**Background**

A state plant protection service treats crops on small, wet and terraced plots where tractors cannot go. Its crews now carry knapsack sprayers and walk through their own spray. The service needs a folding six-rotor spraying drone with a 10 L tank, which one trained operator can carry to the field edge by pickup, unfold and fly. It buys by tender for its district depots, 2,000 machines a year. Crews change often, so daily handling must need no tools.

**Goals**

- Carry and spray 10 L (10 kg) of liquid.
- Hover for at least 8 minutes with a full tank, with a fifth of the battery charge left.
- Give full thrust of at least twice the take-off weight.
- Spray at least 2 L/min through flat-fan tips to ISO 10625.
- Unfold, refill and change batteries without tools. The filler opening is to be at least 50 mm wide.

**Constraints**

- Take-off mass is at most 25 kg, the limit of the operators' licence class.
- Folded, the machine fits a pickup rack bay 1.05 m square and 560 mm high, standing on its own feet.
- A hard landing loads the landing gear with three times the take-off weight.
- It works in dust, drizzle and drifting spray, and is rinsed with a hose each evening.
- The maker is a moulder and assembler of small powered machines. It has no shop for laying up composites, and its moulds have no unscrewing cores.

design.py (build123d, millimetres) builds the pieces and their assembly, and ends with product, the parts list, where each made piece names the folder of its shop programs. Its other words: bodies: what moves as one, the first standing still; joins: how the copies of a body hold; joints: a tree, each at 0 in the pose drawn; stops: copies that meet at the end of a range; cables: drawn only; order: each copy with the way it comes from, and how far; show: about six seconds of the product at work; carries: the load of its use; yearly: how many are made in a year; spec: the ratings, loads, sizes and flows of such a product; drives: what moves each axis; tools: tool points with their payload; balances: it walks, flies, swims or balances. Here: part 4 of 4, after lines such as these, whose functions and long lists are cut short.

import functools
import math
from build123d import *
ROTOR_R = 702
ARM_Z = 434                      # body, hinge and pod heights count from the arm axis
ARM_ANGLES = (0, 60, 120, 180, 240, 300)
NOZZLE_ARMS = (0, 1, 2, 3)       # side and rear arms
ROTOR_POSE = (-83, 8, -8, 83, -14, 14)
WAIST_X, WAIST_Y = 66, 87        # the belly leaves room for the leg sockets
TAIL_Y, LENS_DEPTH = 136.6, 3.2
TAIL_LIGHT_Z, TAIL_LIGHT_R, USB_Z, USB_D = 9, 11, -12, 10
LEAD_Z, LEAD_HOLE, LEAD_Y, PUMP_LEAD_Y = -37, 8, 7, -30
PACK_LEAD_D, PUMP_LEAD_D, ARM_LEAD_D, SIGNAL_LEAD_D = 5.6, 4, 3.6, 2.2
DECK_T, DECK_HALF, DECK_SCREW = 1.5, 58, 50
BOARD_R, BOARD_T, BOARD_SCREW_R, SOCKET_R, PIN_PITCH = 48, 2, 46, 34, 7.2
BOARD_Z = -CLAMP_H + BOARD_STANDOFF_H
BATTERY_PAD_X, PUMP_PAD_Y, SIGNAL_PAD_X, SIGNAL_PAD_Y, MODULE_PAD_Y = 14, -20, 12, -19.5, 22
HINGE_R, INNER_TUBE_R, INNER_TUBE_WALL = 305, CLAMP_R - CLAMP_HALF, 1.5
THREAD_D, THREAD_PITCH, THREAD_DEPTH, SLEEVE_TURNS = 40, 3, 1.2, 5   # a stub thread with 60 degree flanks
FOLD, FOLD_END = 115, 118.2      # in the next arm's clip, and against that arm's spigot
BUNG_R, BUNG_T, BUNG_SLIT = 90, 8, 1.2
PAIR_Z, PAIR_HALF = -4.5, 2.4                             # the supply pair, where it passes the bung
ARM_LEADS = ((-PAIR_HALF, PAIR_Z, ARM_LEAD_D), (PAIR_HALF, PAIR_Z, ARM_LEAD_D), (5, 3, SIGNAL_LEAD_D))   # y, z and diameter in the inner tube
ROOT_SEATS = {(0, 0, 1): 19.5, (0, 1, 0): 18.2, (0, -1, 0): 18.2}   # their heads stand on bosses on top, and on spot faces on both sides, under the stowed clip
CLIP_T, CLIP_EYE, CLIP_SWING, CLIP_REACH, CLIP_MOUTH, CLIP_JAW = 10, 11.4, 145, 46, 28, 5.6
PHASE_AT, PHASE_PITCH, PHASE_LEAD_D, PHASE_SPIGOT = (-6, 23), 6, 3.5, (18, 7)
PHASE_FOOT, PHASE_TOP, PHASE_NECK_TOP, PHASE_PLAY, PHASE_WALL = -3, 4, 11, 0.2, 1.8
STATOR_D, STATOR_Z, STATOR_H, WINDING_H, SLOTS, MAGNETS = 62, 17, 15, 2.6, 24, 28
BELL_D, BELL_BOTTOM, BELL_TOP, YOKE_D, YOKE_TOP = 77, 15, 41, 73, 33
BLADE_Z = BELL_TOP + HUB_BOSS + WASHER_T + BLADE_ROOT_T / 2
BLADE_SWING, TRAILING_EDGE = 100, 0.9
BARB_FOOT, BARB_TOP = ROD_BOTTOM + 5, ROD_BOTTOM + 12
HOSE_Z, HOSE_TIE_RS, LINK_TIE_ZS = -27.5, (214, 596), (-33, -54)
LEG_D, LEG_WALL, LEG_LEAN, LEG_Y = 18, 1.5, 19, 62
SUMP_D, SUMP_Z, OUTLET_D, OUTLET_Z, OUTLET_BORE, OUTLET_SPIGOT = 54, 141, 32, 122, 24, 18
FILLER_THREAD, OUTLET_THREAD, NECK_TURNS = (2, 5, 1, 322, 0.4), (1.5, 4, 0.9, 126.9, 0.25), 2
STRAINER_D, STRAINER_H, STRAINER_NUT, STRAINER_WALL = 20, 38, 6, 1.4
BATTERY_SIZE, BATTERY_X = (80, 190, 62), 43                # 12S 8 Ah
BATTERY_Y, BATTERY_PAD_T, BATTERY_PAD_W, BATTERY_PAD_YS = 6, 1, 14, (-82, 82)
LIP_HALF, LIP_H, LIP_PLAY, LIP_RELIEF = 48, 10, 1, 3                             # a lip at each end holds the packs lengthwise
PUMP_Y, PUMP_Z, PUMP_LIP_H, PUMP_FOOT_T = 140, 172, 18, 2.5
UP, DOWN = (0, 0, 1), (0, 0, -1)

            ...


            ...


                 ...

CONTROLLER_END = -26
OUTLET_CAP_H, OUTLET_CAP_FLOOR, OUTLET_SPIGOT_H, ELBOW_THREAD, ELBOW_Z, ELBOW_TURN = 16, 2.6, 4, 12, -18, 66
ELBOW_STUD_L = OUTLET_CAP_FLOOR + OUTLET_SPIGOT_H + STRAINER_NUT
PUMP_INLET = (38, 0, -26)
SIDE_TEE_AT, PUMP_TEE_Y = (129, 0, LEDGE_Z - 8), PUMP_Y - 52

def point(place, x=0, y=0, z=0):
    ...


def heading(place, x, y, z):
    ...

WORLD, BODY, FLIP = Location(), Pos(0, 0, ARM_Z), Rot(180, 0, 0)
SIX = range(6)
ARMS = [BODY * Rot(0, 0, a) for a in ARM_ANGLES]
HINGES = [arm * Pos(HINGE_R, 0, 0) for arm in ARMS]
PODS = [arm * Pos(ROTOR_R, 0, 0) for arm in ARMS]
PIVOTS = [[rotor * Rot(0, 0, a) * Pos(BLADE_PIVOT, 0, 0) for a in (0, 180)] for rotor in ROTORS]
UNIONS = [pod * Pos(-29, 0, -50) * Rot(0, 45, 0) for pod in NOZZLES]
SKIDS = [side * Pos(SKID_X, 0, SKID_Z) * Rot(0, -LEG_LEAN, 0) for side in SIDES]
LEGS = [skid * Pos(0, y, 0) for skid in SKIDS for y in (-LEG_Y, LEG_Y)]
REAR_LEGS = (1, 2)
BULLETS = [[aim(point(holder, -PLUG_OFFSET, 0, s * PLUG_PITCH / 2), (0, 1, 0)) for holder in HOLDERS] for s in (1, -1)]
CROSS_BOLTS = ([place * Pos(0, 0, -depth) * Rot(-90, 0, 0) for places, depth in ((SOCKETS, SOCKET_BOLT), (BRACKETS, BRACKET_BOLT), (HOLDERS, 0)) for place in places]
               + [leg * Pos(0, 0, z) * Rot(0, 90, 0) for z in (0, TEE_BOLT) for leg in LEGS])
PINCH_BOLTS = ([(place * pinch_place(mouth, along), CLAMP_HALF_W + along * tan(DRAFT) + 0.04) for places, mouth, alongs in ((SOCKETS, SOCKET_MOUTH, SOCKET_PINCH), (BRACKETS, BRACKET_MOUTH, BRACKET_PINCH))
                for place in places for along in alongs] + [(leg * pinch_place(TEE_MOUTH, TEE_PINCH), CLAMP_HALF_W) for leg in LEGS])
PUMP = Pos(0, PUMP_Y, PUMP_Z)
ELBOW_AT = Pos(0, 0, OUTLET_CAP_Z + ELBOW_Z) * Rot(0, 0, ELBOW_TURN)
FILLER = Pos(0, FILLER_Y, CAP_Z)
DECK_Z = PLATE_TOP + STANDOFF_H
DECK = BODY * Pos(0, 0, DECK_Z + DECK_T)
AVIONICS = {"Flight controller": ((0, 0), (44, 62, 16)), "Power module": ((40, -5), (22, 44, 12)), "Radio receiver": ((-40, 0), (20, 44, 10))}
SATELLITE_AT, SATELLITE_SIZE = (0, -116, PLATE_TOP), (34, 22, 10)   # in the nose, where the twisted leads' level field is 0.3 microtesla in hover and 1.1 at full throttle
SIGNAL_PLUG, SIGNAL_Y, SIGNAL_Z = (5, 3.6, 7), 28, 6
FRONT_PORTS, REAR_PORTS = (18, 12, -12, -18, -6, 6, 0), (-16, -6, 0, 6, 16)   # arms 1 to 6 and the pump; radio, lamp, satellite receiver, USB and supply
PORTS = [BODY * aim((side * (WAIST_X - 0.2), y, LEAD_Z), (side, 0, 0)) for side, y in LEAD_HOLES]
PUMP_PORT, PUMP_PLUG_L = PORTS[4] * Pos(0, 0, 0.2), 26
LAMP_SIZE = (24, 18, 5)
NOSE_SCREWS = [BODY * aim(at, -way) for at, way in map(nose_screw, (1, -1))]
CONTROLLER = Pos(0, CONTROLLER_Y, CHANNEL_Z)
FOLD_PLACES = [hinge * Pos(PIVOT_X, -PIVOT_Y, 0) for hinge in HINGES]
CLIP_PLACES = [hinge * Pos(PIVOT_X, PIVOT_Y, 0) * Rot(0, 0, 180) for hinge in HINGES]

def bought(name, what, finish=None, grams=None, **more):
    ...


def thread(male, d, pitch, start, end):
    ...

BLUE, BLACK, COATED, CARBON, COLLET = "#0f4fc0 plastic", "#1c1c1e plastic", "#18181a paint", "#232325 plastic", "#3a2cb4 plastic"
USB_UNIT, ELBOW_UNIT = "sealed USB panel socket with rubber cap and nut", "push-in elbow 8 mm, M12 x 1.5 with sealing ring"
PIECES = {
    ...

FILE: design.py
    **bought("Pump tee", "push-in stem tee 8 mm", BLACK, 9), **bought("Pump tee collet", "push-in stem tee 8 mm", COLLET, 0.4),
    **bought("Outlet elbow", ELBOW_UNIT, BLACK, 10, threads=[thread(True, ELBOW_THREAD, 1.5, (0, 0, -ELBOW_Z - OUTLET_CAP_FLOOR), (0, 0, -ELBOW_Z - OUTLET_CAP_FLOOR + ELBOW_STUD_L))]),
    **bought("Strainer", "thimble suction strainer 20 x 38, 50 mesh stainless gauze in a PP cage, M12 x 1.5", "#d8d8d8 plastic", 4, material="PP",
             threads=[thread(False, ELBOW_THREAD, 1.5, (0, 0, 0), (0, 0, STRAINER_NUT))]),
    **bought("Elbow collet", ELBOW_UNIT, BLACK, 0.4),
}


# ---- Bodies, joins and joints
def one(name, k=0):
    return f"{name}-{k + 1}"


def some(name, count, k=0):
    """The k-th set of so many copies."""
    return [one(name, k * count + j) for j in range(count)]


def blade(k, j):
    return one("Blade CW" if k % 2 else "Blade CCW", k // 2 * 2 + j)


def pairs(a, b, how, count, each=1):
    return [[one(a, j), one(b, j // each), how] for j in range(count)]


BODIES = {"frame": ["Body shell-1"], "pump rotor": ["Pump rotor-1"], "filler cap": ["Filler cap-1", "Filler seal-1", "Vent valve-1"]}
for k in SIX:
    drop_set = ([one(n, k) for n in ("Nozzle mount", "Nozzle link", "Mount tie", "Rod tie", "Nozzle rod", "Nozzle body", "Hose nut", "Nozzle clamp screw", "Nozzle tip", "Nozzle cap", "Union")]
                + some("Nozzle screw", 2, k) + some("Union collet", 2, k) + [one("Hose tie", 2 * k + 1)] if k in NOZZLE_ARMS else some("Blanking screw", 2, k - len(NOZZLE_ARMS)))
    BODIES[f"arm {k + 1}"] = ([one(n, k) for n in ("Hinge arm", "Sleeve ring", "Outer tube", "Pod housing", "Pod cap", "Pod lens", "Heat pad", "Motor controller", "Phase seal", "Phase plug", "Motor base", "Bearing spring", "Stator")]
                              + some("Tube pin", 2, k) + some("Ear screw", 2, k) + some("Pod clamp screw", 4, k) + some("Motor screw", 4, k) + some("Bearing outer ring", 2, k) + drop_set)
    BODIES[f"sleeve {k + 1}"], BODIES[f"clip {k + 1}"] = [one("Lock sleeve", k)], [one("Arm clip", k)]
    BODIES[f"rotor {k + 1}"] = ([one(n, k) for n in ("Bell", "Motor shaft", "Magnet ring", "Balance weight", "Bearing spacer", "Shaft washer", "Shaft screw", "Propeller hub", "Hub strap")] + some("Bearing inner ring", 2, k)
                                + some("Hub screw", 4, k) + some("Strap screw", 2, k) + some("Blade bolt", 2, k) + some("Wave washer", 2, k) + some("Blade washer", 2, k) + some("Blade washer", 2, k + 6))
    BODIES.update({f"blade {k + 1}{'ab'[j]}": [blade(k, j), one("Blade bush", 2 * k + j)] for j in (0, 1)})

# Every screw that ends in tapped metal has a dry nylon locking patch, which does not craze the plastics that it passes; the others have nylon-insert nuts or grip in plastic.
# The root and stop screws work as shear pins in the inner tube's wall, and are tightened to 0.25 N m only.
# The leg clamp screws are tightened to 0.5 N m in the sockets and 0.25 N m in nylon.
JOINS = [
    *pairs("Clamp nut", "Lower plate", "press", 24, 24), *pairs("Socket nut", "Lower plate", "press", 12, 12), *pairs("Board standoff", "Lower plate", "press", 4, 4),
    *pairs("Top standoff", "Upper plate", "press", 10, 10), *pairs("Grommet", "Body shell", "press", 4, 4), ["Breather-1", "Body shell-1", "press"], *pairs("Socket sleeve", "Body shell", "press", 12, 12),
    *pairs("Arm collar", "Body shell", "press", 6, 6), *pairs("Tube bung", "Inner tube", "press", 6), ["Tail lens-1", "Body shell-1", "glue"], ["Status lamp-1", "Tail lens-1", "glue"],
    *pairs("Arm socket", "Power board", "solder", 6, 6), *pairs("Arm fuse", "Power board", "solder", 6, 6),
    *pairs("Arm plug", "Arm socket", "press", 6), *pairs("Signal plug", "Flight controller", "press", 12, 12),
    ["Pump plug-1", "Pump socket-1", "press"],                   # plugs are held by their sprung contacts, latches and coupling nuts
    *[[one(name), "Controller deck-1", "glue"] for name in AVIONICS], ["Satellite receiver-1", "Upper plate-1", "glue"], *pairs("Battery pad", "Battery plate", "glue", 2, 2),   # adhesive pads that peel off
    *pairs("Hinge root", "Inner tube", "glue", 6), *pairs("Outer tube", "Hinge arm", "glue", 6), *pairs("Tube pin", "Hinge arm", "press", 12, 2), *pairs("Tube pin", "Outer tube", "press", 12, 2),
    *pairs("Pod housing", "Outer tube", "clamp", 6), *pairs("Pod cap", "Outer tube", "clamp", 6),
    *pairs("Pod lens", "Pod housing", "glue", 6), *pairs("Heat pad", "Pod housing", "glue", 6), *pairs("Stator", "Motor base", "glue", 6), *pairs("Phase plug", "Motor base", "glue", 6),
    *[[one("Bearing outer ring", 2 * k), one("Motor base", k), "press"] for k in SIX], *[[one("Blade bush", 2 * k + j), blade(k, j), "press"] for k in SIX for j in (0, 1)],
    *pairs("Bearing inner ring", "Motor shaft", "press", 12, 2), *pairs("Motor shaft", "Bell", "press", 6), *pairs("Magnet ring", "Bell", "glue", 6), *pairs("Balance weight", "Bell", "glue", 6),
    *pairs("Shaft screw", "Motor shaft", "glue", 6), *pairs("Blade bolt", "Propeller hub", "glue", 12, 2),   # threadlocker on the screws that spin
    *pairs("Nozzle link", "Nozzle mount", "press", 4), *pairs("Nozzle rod", "Nozzle link", "press", 4), *pairs("Mount tie", "Nozzle link", "tie", 4), *pairs("Rod tie", "Nozzle link", "tie", 4),
    *pairs("Nozzle body", "Nozzle rod", "clamp", 4), *[[one("Hose tie", 2 * k + j), one(tube, k), "tie"] for k in NOZZLE_ARMS for j, tube in enumerate(("Inner tube", "Outer tube"))],
    *[join for fitting in ("Leg socket", "Tank bracket", "Skid tee") for join in pairs(fitting, "Leg", "clamp", 4)], *pairs("Pump stud", "Pump bracket", "press", 4, 4),
    *pairs("Skid foam", "Skid", "press", 4, 2), ["Vent valve-1", "Filler cap-1", "press"], ["Filler seal-1", "Filler cap-1", "press"],
    ["Filler neck-1", "Tank-1", "weld"], ["Outlet neck-1", "Tank-1", "weld"],
    *pairs("Bracket insert", "Tank", "press", 4, 4), *pairs("Tank insert", "Tank", "press", 10, 10),   # knurled and melted in
    ["Pump tee-1", "Pump-1", "press"],                           # gripped by the collet in the pump's push-in port
    *[[strap, pack, "tie"] for strap in some("Battery strap", 2) for pack in some("Battery", 2)], *pairs("Battery strap", "Battery plate", "tie", 2, 2),
]

UNSCREWED, BLADES_TOGETHER = 360 * SLEEVE_TURNS, 88


def stowed(k):
    """The values that lay a propeller's blades together along its arm."""
    turn = (ARM_ANGLES[k] + 90 - ROTOR_POSE[k] + 180) % 360 - 180
    return {f"rotor {k + 1}": turn, f"blade {k + 1}a": BLADES_TOGETHER, f"blade {k + 1}b": -BLADES_TOGETHER}


def hinge_joint(name, on, place, axis=UP, **more):
    return {"name": name, "type": "hinge", "on": on, "moves": name, "at": point(place), "axis": list(axis), **more}


JOINTS, STOPS = [], []
for k in SIX:
    n, ahead = k + 1, (k - 1) % 6
    # An arm folds home only once the next one has swung out of its way.
    room = {**stowed(k), **stowed(ahead), **stowed((k - 2) % 6), f"sleeve {n}": UNSCREWED, f"sleeve {ahead + 1}": UNSCREWED, f"fold {ahead + 1}": 72}
    JOINTS += [
        {**hinge_joint(f"fold {n}", "frame", FOLD_PLACES[k], DOWN), "moves": f"arm {n}", "range": [0, FOLD_END], "after": room},
        {"name": f"sleeve {n}", "type": "screw", "on": f"arm {n}", "moves": f"sleeve {n}", "at": point(HINGES[k]), "axis": heading(ARMS[k], 1, 0, 0), "pitch": THREAD_PITCH, "range": [0, UNSCREWED],
         "comes_out": True},                                     # it leaves its thread, but the tube pins' heads keep it on the arm
        hinge_joint(f"clip {n}", "frame", CLIP_PLACES[k], DOWN, range=[0, CLIP_SWING], holds_by=[one("Arm clip", k), one("Hinge root", k)]),
        hinge_joint(f"rotor {n}", f"arm {n}", PODS[k] * Pos(0, 0, STATOR_Z)),
        *[hinge_joint(f"blade {n}{'ab'[j]}", f"rotor {n}", PIVOTS[k][j] * Pos(0, 0, BLADE_Z), range=[-BLADE_SWING, BLADE_SWING], holds_by=[one("Blade washer", 2 * k + j), blade(k, j)]) for j in (0, 1)]]
    STOPS += [{"joint": f"fold {n}", "at": 0, "between": [one("Hinge arm", k), one("Hinge root", k)]}, {"joint": f"fold {n}", "at": FOLD_END, "between": [one("Outer tube", k), one("Hinge root", ahead)]}]
    STOPS += [{"joint": f"clip {n}", "at": at, "between": [one("Arm clip", k), one("Hinge root", k)]} for at in (0, CLIP_SWING)]
JOINTS += [{**hinge_joint("pump", "frame", PUMP, (1, 0, 0)), "moves": "pump rotor"},
           {"name": "filler cap", "type": "screw", "on": "frame", "moves": "filler cap", "at": point(FILLER), "axis": list(UP), "pitch": FILLER_THREAD[1], "range": [0, 1800], "comes_out": True}]


# ---- Leads and hoses
# Main rail: two 12S 8 Ah packs in parallel, 44.4 V (50.4 V full), 16 Ah: 75 A in loaded hover, 212 A at twice the weight, 312 A for seconds at full throttle.
#   Each pack takes half of it, 156 A at most, by two 8 AWG leads and two AS150 connectors (200 A for 10 s), and gives 200 A; either alone holds a loaded hover.
#   The pack leads are soldered to the board on the bench: their 7 mm bullets pass the shell's holes, and the slit grommets and the housings go on afterwards.
#   Each pack's protection board cuts a short circuit, and each rotor feed has a 60 A fuse under the board. Pulling both red connectors isolates everything;
#   the radio disarms the motors, and a latching switch on its handset locks them off; there is no stop button on the machine.
# Rotors 1 to 6: an 80 A controller in each pod, by an XT60 and two 12 AWG leads through the arm (12.5 A in hover, 52 A peak); three phases to the stator by a sealed plug
#   and three straight 2.5 mm2 tails (20 A in hover, 57 A peak); throttle from the flight controller, and current back to it, by a signal lead and plug.
#   Each supply pair is twisted from its plug to the fold, and each pack's pair has a half twist under the board, which keeps their fields from the compass
#   (1 degree in hover, 3 at full throttle); the controllers' currents correct what is left.
#   No brake and no encoder. Each loom is drawn through its arm, plugs first, before the bung goes in;
#   its braided sleeve is left out
# Pump rail: 12 V 6 A from the pump controller, which takes the main rail (1.7 A) through a 3 A fuse and its throttle through the same three-core lead, by a 3 A plug on the board and a 4 A plug outside the body.
# Logic rail: 5 V 3 A from the power module (main rail, 2 A fuse) to the flight controller, which feeds both receivers, the status lamp and the USB port, each by its own plug.
# Liquid: tank, strainer, elbow, 8 mm hose, pump, tee, two 8 mm hoses, side tees, four 6 mm hoses, nozzles; 2.3 L/min at 2.8 bar. The clear "cables" are these hoses
def way(body, place, *spots):
    """Points along a lead: (x, y, z) and a direction, in the coordinates of a place."""
    return [[body, point(place, *at), heading(place, *Vector(to).normalized())] for at, to in spots]


def lead(d, finish, *stretches):
    return {"d": d, "finish": finish, "through": [spot for stretch in stretches for spot in stretch]}


OUT, IN, AFT, FORE = (1, 0, 0), (-1, 0, 0), (0, 1, 0), (0, -1, 0)
RED, DARK, CLEAR = "red rubber", "black rubber", "#f0f0f0 plastic"
PLUG_Y, PLUG_Z, UNDER_DECK = SIGNAL_Y + SIGNAL_PLUG[2], DECK_Z + DECK_T + SIGNAL_Z, DECK_Z - 7
BOARD_PLUG_Z = BOARD_Z + BOARD_T + 10


def front_port(k):
    """From a plug in the flight controller's front, down through the deck and back under it."""
    x = FRONT_PORTS[k]
    return way("frame", BODY, ((x, -PLUG_Y, PLUG_Z), FORE), ((x, -PLUG_Y - 11, DECK_Z), DOWN), ((x, -PLUG_Y - 2, UNDER_DECK), AFT))


def rear_port(k):
    return way("frame", BODY, ((REAR_PORTS[k], PLUG_Y, PLUG_Z), AFT))


def twisted(x0, x1, phase, turns):
    """Points along one lead of a twisted pair, between two places along the arm."""
    steps, r = round(4 * turns), ARM_LEAD_D / 2 + 0.1
    return [((x0 + (x1 - x0) * j / steps, r * cos(phase + 90 * j), PAIR_Z + r * sin(phase + 90 * j)), ((x1 - x0) / turns, *polar(2 * math.pi * r, phase + 90 * j + 90))) for j in range(1, steps)]


CABLES = []
TWIST_TURNS, PACK_CROSS_X = 4, 34                               # turns from the bung to the fold, and where a pack's two leads cross under the board
COIL_FROM, COIL_R, COIL_PITCH, COIL_TURNS = 385, 9, 56, 4       # loose turns in the outer tube give each lead the 80 mm that the fold draws out

for k in SIX:
    arm, plug_z = f"arm {k + 1}", BOARD_Z + BOARD_T + 4.2
    starts = [way("frame", ARMS[k], ((SOCKET_R + 24, s * PIN_PITCH / 2, plug_z), OUT)) for s in (1, -1)]
    starts.append(front_port(k) + way("frame", BODY, ((FRONT_PORTS[k] / 2, -8, 14), (0, 1, -0.4))) * (k < 4) + way("frame", ARMS[k], ((46 if k < 4 else 66, 5, 8), OUT)))
    for (y, z, d), start, finish, phase in zip(ARM_LEADS, starts, (RED, DARK, "white plastic"), (-135, -45, 30)):
        lay = 180 * (y < 0)
        near, far = (twisted(SOCKET_R + 24, BUNG_R, lay - 180, 0.5), twisted(BUNG_R + BUNG_T, HINGE_R - 20, lay, TWIST_TURNS)) if d == ARM_LEAD_D else ([], [])
        coil = [((COIL_FROM + COIL_PITCH * j / 4, *polar(COIL_R, phase + 90 * j)), (COIL_PITCH, *polar(2 * math.pi * COIL_R, phase + 90 * j + 90))) for j in range(4 * COIL_TURNS + 1)]
        CABLES.append(lead(d, finish, start, way("frame", ARMS[k], *near, ((BUNG_R, y, z), OUT), ((BUNG_R + BUNG_T, y, z), OUT), *far, ((HINGE_R - 20, y, z), OUT)),
                           way(arm, ARMS[k], ((HINGE_R + 10, y, z), OUT), ((HINGE_R + 50, y, z), OUT), *coil, ((ROTOR_R - 60, y, z), OUT), ((ROTOR_R + CONTROLLER_END, y, min(z, -1)), OUT))))
    for x in (PHASE_AT[0] + j * PHASE_PITCH for j in (-1, 0, 1)):
        CABLES.append(lead(PHASE_LEAD_D, DARK, way(arm, PODS[k], ((x, PHASE_AT[1], PHASE_NECK_TOP), UP), ((x, PHASE_AT[1], STATOR_Z - WINDING_H), UP))))
for side, s in enumerate((1, -1)):
    for pole, (finish, y, pack_x, pack_z) in enumerate(((RED, -LEAD_Y, 54, 338), (DARK, LEAD_Y, 60, 316))):
        x, _, z = point(BULLETS[pole][side])
        z_lead, out, back = ARM_Z + LEAD_Z, (s, 0, 0), BATTERY_Y + BATTERY_SIZE[1] / 2
        CABLES.append(lead(PACK_LEAD_D, finish, way("frame", WORLD, ((s * BATTERY_PAD_X, -y, ARM_Z + BOARD_Z), DOWN), ((s * PACK_CROSS_X, 0, z_lead - y / LEAD_Y * 3), (s * 20, y, -3)),
                                            ((s * (WAIST_X - 6), y, z_lead), out), ((x - s * 20, y, z_lead), out), ((x, y, z_lead - 20), DOWN), ((x, y + 22, z), AFT), ((x, LEG_Y - 22, z), AFT))))
        CABLES.append(lead(PACK_LEAD_D, finish, way("frame", WORLD, ((x, LEG_Y + 31, z), AFT), ((x, back + 5, z), AFT),
                                            (((x + s * pack_x) / 2, back + 30, (z + pack_z) / 2), (s * pack_x - x, 0, pack_z - z)), ((s * pack_x, back, pack_z), FORE))))
    CABLES.append(lead(8, CLEAR, way("frame", WORLD, ((s * 9, PUMP_TEE_Y, PUMP_Z), (s, 0, 0)), ((s * 22, PUMP_TEE_Y, PUMP_Z), (s, 0, 0)), ((s * 68, 62, 144), (s * 2, -1, -0.7)),
                                     (((130, 20, 166), (2, -1, 1.6)), ((-122, 30, 142), (-2, -1.2, 0.6)))[side], ((s * 164, 0, 215), UP), ((s * 148, 0, 288), (-s * 0.34, 0, 1)), ((s * SIDE_TEE_AT[0], 0, 366), UP), ((s * SIDE_TEE_AT[0], 0, ARM_Z + SIDE_TEE_AT[2] - 7), UP))))
for k in NOZZLE_ARMS:
    s, (x, _, z) = (1 if k < 2 else -1), SIDE_TEE_AT
    start = (way("frame", BODY, ((s * x, -8, z), FORE), ((s * x, -20, z), FORE), ((s * (x + 26), -42, HOSE_Z), (s, 0, 0)), ((s * 210, 0, HOSE_Z), (s, 0, 0)), ((s * 240, 0, HOSE_Z), (s, 0, 0))) if k in (0, 3) else
             way("frame", BODY, ((s * x, 8, z), AFT), ((s * x, 24, z), AFT), ((s * (x + 2), LEG_Y, HOSE_Z), AFT)) + way("frame", ARMS[k], ((210, 0, HOSE_Z), OUT), ((240, 0, HOSE_Z), OUT)))
    CABLES.append(lead(6, CLEAR, start, way(f"arm {k + 1}", ARMS[k], ((380, 0, HOSE_Z), OUT), ((ROTOR_R - 70, 0, HOSE_Z), OUT)), way(f"arm {k + 1}", UNIONS[k], ((-18, 0, 0), OUT), ((-7, 0, 0), OUT))))
    CABLES.append(lead(6, CLEAR, way(f"arm {k + 1}", UNIONS[k], ((7, 0, 0), OUT), ((26, 0, 0), OUT)), way(f"arm {k + 1}", PODS[k], ((0, 0, -94), DOWN), ((0, 0, BARB_TOP - 2), DOWN))))
CABLES += [
    lead(8, CLEAR, way("frame", ELBOW_AT, ((8, 0, 0), OUT), ((20, 0, 0), OUT)), way("frame", WORLD, ((36, 92, 108), (0.1, 1, 0.1))), way("frame", PUMP, (PUMP_INLET, UP), ((PUMP_INLET[0], 0, -16), UP))),
    lead(PUMP_LEAD_D, DARK, way("frame", BODY, ((0, PUMP_PAD_Y, BOARD_PLUG_Z), UP), ((0, -36, 16), FORE), ((0, -66, 0), (0, -0.5, -1)), ((4, -74, -22), DOWN), ((22, -58, LEAD_Z), (0.6, 1, 0))),
         way("frame", PUMP_PORT, ((0, 0, -10), UP))),
    lead(PUMP_LEAD_D, DARK, way("frame", PUMP_PORT, ((0, 0, PUMP_PLUG_L), UP)),
         way("frame", WORLD, ((119, -30, 370), (0.34, 0, -1)), ((163, -26, 212), DOWN), ((140, -24, 191), (-1, 0, -0.56)), ((62, -24, 152), (-1, 0, -0.1)), ((32, -32, 152), (-1, -0.8, 0))),
         way("frame", CONTROLLER, ((10, 20, -27), FORE))),
    lead(PUMP_LEAD_D, DARK, way("frame", CONTROLLER, ((-10, 20, -27), AFT)), way("frame", WORLD, ((-36, -10, 152), AFT), ((-50, 98, 146), (-0.2, 1, 0)), ((-98, PUMP_Y, 132), IN), ((-112, PUMP_Y, 146), UP)), way("frame", PUMP, ((-98, 0, -12), OUT))),
    lead(3, RED, way("frame", BODY, ((0, MODULE_PAD_Y, BOARD_PLUG_Z), UP), ((37, 37, 28), UP), ((37, 26, 39), FORE), ((37, 17, 39), FORE))),
    lead(SIGNAL_LEAD_D, "white plastic", front_port(6), way("frame", BODY, ((SIGNAL_PAD_X, SIGNAL_PAD_Y, BOARD_PLUG_Z), DOWN))),
    lead(SIGNAL_LEAD_D, DARK, rear_port(0), way("frame", DECK, ((-28, 46, SIGNAL_Z), IN), ((-40, 34, SIGNAL_Z), FORE), ((-40, 22, SIGNAL_Z), FORE))),
    lead(SIGNAL_LEAD_D, DARK, rear_port(1), way("frame", BODY, ((-6, 70, 37), AFT), ((-5, 100, 20), (0, 1, -1)), ((-4, TAIL_Y - LENS_DEPTH - LAMP_SIZE[2], TAIL_LIGHT_Z), AFT))),
    lead(SIGNAL_LEAD_D, DARK, rear_port(2), way("frame", DECK, ((0, 45, 13), UP), ((0, 34, 20), FORE), ((0, -40, 20), FORE), ((0, -74, 7), (0, -1, -0.6))),
         way("frame", BODY * Pos(*SATELLITE_AT), ((0, SATELLITE_SIZE[1] / 2, 5), FORE))),
    lead(SIGNAL_LEAD_D, DARK, rear_port(3), way("frame", BODY, ((6, 68, 37), AFT), ((5, 96, 20), (0, 0.6, -1)), ((0, TAIL_Y - 12.5, USB_Z), AFT))),
    lead(SIGNAL_LEAD_D, RED, rear_port(4), way("frame", DECK, ((31, 48, SIGNAL_Z), OUT), ((45, 32, SIGNAL_Z), FORE), ((45, 17, SIGNAL_Z), FORE))),
]


# ---- Order of assembly
def put(copies, source=None, travel=40, place=WORLD, **more):
    return {"put": copies if isinstance(copies, list) else [copies], **({"from": heading(place, *source), "travel": travel} if source else {}), **more}


def cross_bolt(k):
    return [put(one("Cross screw", k), UP, 35, CROSS_BOLTS[k]), put(one("Cross nut", k), DOWN, 10, CROSS_BOLTS[k])]


def pinch_bolts(*ks):
    return [step for k in ks for step in (put(one("Leg clamp screw", k), UP, 25, PINCH_BOLTS[k][0]), put(one("Leg clamp nut", k), DOWN, 12, PINCH_BOLTS[k][0]))]


def motor_steps(k):
    rings = lambda j: [one("Bearing outer ring", 2 * k + j), one("Bearing inner ring", 2 * k + j)]
    return [{"group": f"bell {k + 1}", "steps": [put(one("Bell", k)), put(one("Motor shaft", k), UP), put(one("Magnet ring", k), DOWN), put(one("Balance weight", k), in_place="poured")]},
            {"group": f"motor {k + 1}", "steps": [put(one("Motor base", k)), put(rings(0), DOWN, 15), put(one("Bearing spacer", k), UP, 25), put(one("Bearing spring", k), UP, 15), put(rings(1), UP, 15),
                                                  put(one("Phase plug", k), DOWN, 15), put(one("Stator", k), UP, 25), put(f"@bell {k + 1}", UP),
                                                  put(one("Shaft washer", k), DOWN, 10), put(one("Shaft screw", k), DOWN, 15)]}]


def arm_steps(k):
    arm = ARMS[k]
    return [put(one("Arm collar", k), OUT, 20, arm),
            {"group": f"stub {k + 1}", "steps": [put(one("Inner tube", k)), put(one("Hinge root", k), OUT, 65, arm),
                                                 *[put(some("Root screw", 2, 3 * k + j), way, 25, arm) for j, way in enumerate(ROOT_SEATS)],
                                                 put(one("Hinge arm", k), OUT, 45, arm), put(one("Sleeve ring", k), in_place="opened"), put(one("Pivot washer", 2 * k), UP, 5), put(one("Pivot screw", k), UP, 45),
                                                 put(one("Pivot washer", 2 * k + 1), DOWN, 15), put(one("Pivot nut", k), DOWN, 15),
                                                 put(one("Lock sleeve", k), OUT, 80, arm, lead=THREAD_PITCH, at=point(HINGES[k])), put(one("Outer tube", k), OUT, 65, arm),
                                                 put(one("Tube pin", 2 * k), AFT, 12, arm), put(one("Tube pin", 2 * k + 1), FORE, 12, arm),
                                                 put(one("Arm clip", k), AFT, 25, arm), put(one("Clip screw", k), UP, 40), put(one("Clip nut", k), DOWN, 12),
                                                 put(one("Pod housing", k), DOWN), put(one("Pod cap", k), UP), put(some("Pod clamp screw", 4, k), UP, 25), put(one("Pod lens", k), DOWN, 15),
                                                 put(one("Heat pad", k), UP, 25), put(one("Motor controller", k), UP, 25), put(some("Ear screw", 2, k), UP, 25),
                                                 put(one("Phase seal", k), in_place="opened"), put(one("Tube bung", k), IN, 20, arm)]},
            put(f"@stub {k + 1}", OUT, 80, arm), put(one("Arm plug", k), OUT, 12, arm)]


def skid_steps(side):
    skid, tees = SKIDS[side], (2 * side, 2 * side + 1)
    return [{"group": f"skid {side + 1}", "steps": [put(one("Skid", side)), *[step for k, end in zip(tees, (FORE, AFT)) for step in
                                                                                (put(one("Skid tee", k), end, 215, skid), *cross_bolt(10 + k), put(one("Skid foam", k), end, 170, skid))]]},
            put(f"@skid {side + 1}", DOWN, 40, skid), *[step for k in tees for step in (*pinch_bolts(12 + k), *cross_bolt(14 + k))]]


ORDER = [
    put("Body shell-1"), put("Tail lens-1", AFT, 10),
    *[put(copy, UP, 8, place) for copy, place in zip(some("Grommet", 4) + ["Breather-1"], PORTS[:4] + PORTS[5:])],
    put("Pump socket-1", OUT, 14), put("Pump socket nut-1", IN, 14), put(some("Socket sleeve", 12), UP, 15),
    {"group": "lower plate", "steps": [put("Lower plate-1"), put(some("Clamp nut", 24), DOWN, 8), put(some("Socket nut", 12) + some("Board standoff", 4), UP, 8)]}, put("@lower plate", UP, 60),
    put("Status lamp-1", FORE, 10), put("USB port-1", AFT, 20), put("USB nut-1", FORE, 14),
    *[step for k in (0, 1) for step in (put(one("Sealing washer", 6 + k), UP, 5, NOSE_SCREWS[k]), put(one("Nose screw", k), UP, 12, NOSE_SCREWS[k]), put(one("Nose nut", k), DOWN, 10, NOSE_SCREWS[k]))],
    put(some("Leg socket", 4), DOWN), put(some("Socket screw", 12), DOWN, 25),
    {"group": "power board", "steps": [put("Power board-1"), put(some("Arm fuse", 6), DOWN, 10), put(some("Arm socket", 6), UP, 10)]}, put("@power board", UP, 50), put(some("Board screw", 4), UP, 15),
    put(some("Arm clamp", 6), UP, 50), *[step for k in SIX for step in arm_steps(k)], put(some("Arm clamp", 6, 1), UP),
    {"group": "upper plate", "steps": [put("Upper plate-1"), put(some("Top standoff", 10), UP, 8)]}, put("@upper plate", UP), put(some("Clamp screw", 24), UP, 50), put(some("Stop screw", 6), UP, 15),
    *[step for k in SIX for step in motor_steps(k)], *[put(f"@motor {k + 1}", UP, 20) for k in SIX], put(some("Motor screw", 24), DOWN, 30),
    *[step for k in range(4) for step in (put(one("Leg", k), DOWN, 40, LEGS[k]), *pinch_bolts(k), *cross_bolt(k))],
    *[step for j, k in enumerate(REAR_LEGS) for step in (put(one("Plug holder", j), DOWN, 370, LEGS[k]), *cross_bolt(8 + j))],
    put(some("Plus connector", 2) + some("Minus connector", 2), AFT), put(some("Plus connector nut", 2) + some("Minus connector nut", 2), FORE, 25),
    put(some("Side tee", 2) + some("Side tee collet", 4) + some("Side tee inlet collet", 2), DOWN, 20), put(some("Tee screw", 2), DOWN, 15),
    {"group": "pump", "steps": [put("Pump bracket-1"), put(some("Pump stud", 4), UP, 15), put(["Pump-1", "Pump rotor-1"], DOWN, 60), put(some("Pump nut", 4), DOWN, 15),
                                put(["Pump tee-1", *some("Pump tee collet", 2)], FORE, 25)]},
    {"group": "filler cap", "steps": [put("Filler cap-1"), put("Filler seal-1", DOWN, 30), put("Vent valve-1", DOWN, 30)]},
    {"group": "outlet", "steps": [put("Outlet cap-1"), put("Outlet seal-1", UP, 20), put(["Outlet elbow-1", "Elbow collet-1"], DOWN, 20), put("Strainer-1", UP, 20)]},
    {"group": "tank", "steps": [put("Tank-1"), put("Filler neck-1", UP, 10), put("Outlet neck-1", DOWN, 10), put(some("Bracket insert", 4) + some("Tank insert", 6), DOWN, 15), put(some("Tank insert", 10)[6:], UP, 15),
                                put("Battery plate-1", UP), put(some("Battery plate screw", 4), UP, 15), put(some("Battery pad", 2), UP, 15), put("@pump", DOWN, 60), put(some("Pump bracket screw", 4), DOWN, 15),
                                put("Pump controller-1", DOWN), put(some("Controller screw", 2), DOWN, 15), put("@outlet", DOWN, 48, lead=OUTLET_THREAD[1], at=[0, 0, OUTLET_Z])]},
    put("@tank", DOWN, 340), *[step for k in range(4) for step in (put(one("Tank bracket", k), DOWN, 270, LEGS[k]), *cross_bolt(4 + k), *pinch_bolts(4 + 2 * k, 5 + 2 * k))], put(some("Tank screw", 4), DOWN, 20),
    put("Pump plug-1", OUT, 8), *skid_steps(0), *skid_steps(1),
    put(some("Nozzle mount", 4), DOWN, 15), put(some("Nozzle screw", 8) + some("Blanking screw", 4), DOWN, 15), put(some("Nozzle link", 4), DOWN, 25), put(some("Nozzle rod", 4), DOWN, 25),
    put(some("Mount tie", 4) + some("Rod tie", 4) + some("Hose tie", 8), in_place="tied"),
    *[put([one(n, k) for n in ("Nozzle body", "Hose nut", "Nozzle tip", "Nozzle cap")], DOWN, 20) for k in NOZZLE_ARMS], *[put(one("Nozzle clamp screw", k), FORE, 12, PODS[k]) for k in NOZZLE_ARMS],
    *[put([one("Union", k), *some("Union collet", 2, k)], AFT, 20, PODS[k]) for k in NOZZLE_ARMS],
    put("Controller deck-1", UP, 15), put(some("Deck screw", 4), UP, 15), put([one(name) for name in (*AVIONICS, "Satellite receiver")], UP, 15),
    put(some("Signal plug", 12)[:len(FRONT_PORTS)], FORE, 8), put(some("Signal plug", 12)[len(FRONT_PORTS):], AFT, 8),
    put("Canopy gasket-1", UP, 30), put("Canopy-1", UP, 50), put(some("Sealing washer", 6), UP, 20), put(some("Canopy screw", 6), UP, 25),
    put(some("Propeller hub", 6), UP, 15), put(some("Hub screw", 24), UP, 20), put(some("Blade washer", 12), UP, 15),
    *[step for k in SIX for j in (0, 1) for step in ({"group": f"blade {k + 1}{'ab'[j]}", "steps": [put(blade(k, j)), put(one("Blade bush", 2 * k + j), UP, 12)]}, put(f"@blade {k + 1}{'ab'[j]}", UP, 25))],
    put(some("Blade washer", 12, 1), UP, 10), put(some("Wave washer", 12), UP, 10), put(some("Hub strap", 6), UP, 10), put(some("Blade bolt", 12), UP, 25), put(some("Strap screw", 12), UP, 15),
    put(some("Battery", 2), path=[[0, 0, LIP_H], [0, 320, 0]]), put(some("Battery strap", 2), in_place="tied"), put("@filler cap", UP, 30, lead=FILLER_THREAD[1], at=point(FILLER)),
]

SPIN = {f"rotor {k + 1}": (-1) ** k * 1800 for k in SIX}
PARKED = {name: value + SPIN.get(name, 0) for k in SIX for name, value in stowed(k).items()}

product = {
    "name": "Folding six-rotor 10 L crop-spraying drone",
    "yearly": 2000,
    "balances": True,
    "pieces": PIECES,
    "bodies": BODIES,
    "joins": JOINS,
    "joints": JOINTS,
    "stops": STOPS,
    "drives": [*[{"joint": f"rotor {k + 1}", "by": [one("Stator", k), one("Magnet ring", k)], "rated": 1.3, "peak": 3, "speed": 37800, "brake": False} for k in SIX],
               {"joint": "pump", "by": ["Pump-1", "Pump rotor-1"], "rated": 0.1, "peak": 0.2, "speed": 18000, "brake": False}],
    "tools": [{"on": "Tank-1", "at": [0, 0, 240], "payload_kg": 10}],
    "carries": [{"on": ["Tank-1"], "newtons": 100}],
    "cables": CABLES,
    "order": ORDER,
    "show": [{"move": {**SPIN, "pump": 1800}, "seconds": 3, "steady": True},
             {"move": {**PARKED, **{f"sleeve {k + 1}": UNSCREWED for k in SIX}}, "seconds": 1.5},
             {"move": {f"fold {k + 1}": FOLD for k in SIX}, "seconds": 2}],
    "spec": {"grams": 14700, "volts": 44.4, "size": [None, None, 503],
             "loads": [{"on": "Propeller hub-1", "newtons": 117, "way": list(UP), "at": point(PODS[0], z=BELL_TOP)}],   # one rotor's full thrust
             "flows": [{"of": "water", "bar": 0.02, "in": point(FILLER, z=-12), "out": point(ELBOW_AT, 12), "bore": 5}]},   # from the filler neck to the pump's suction hose
}
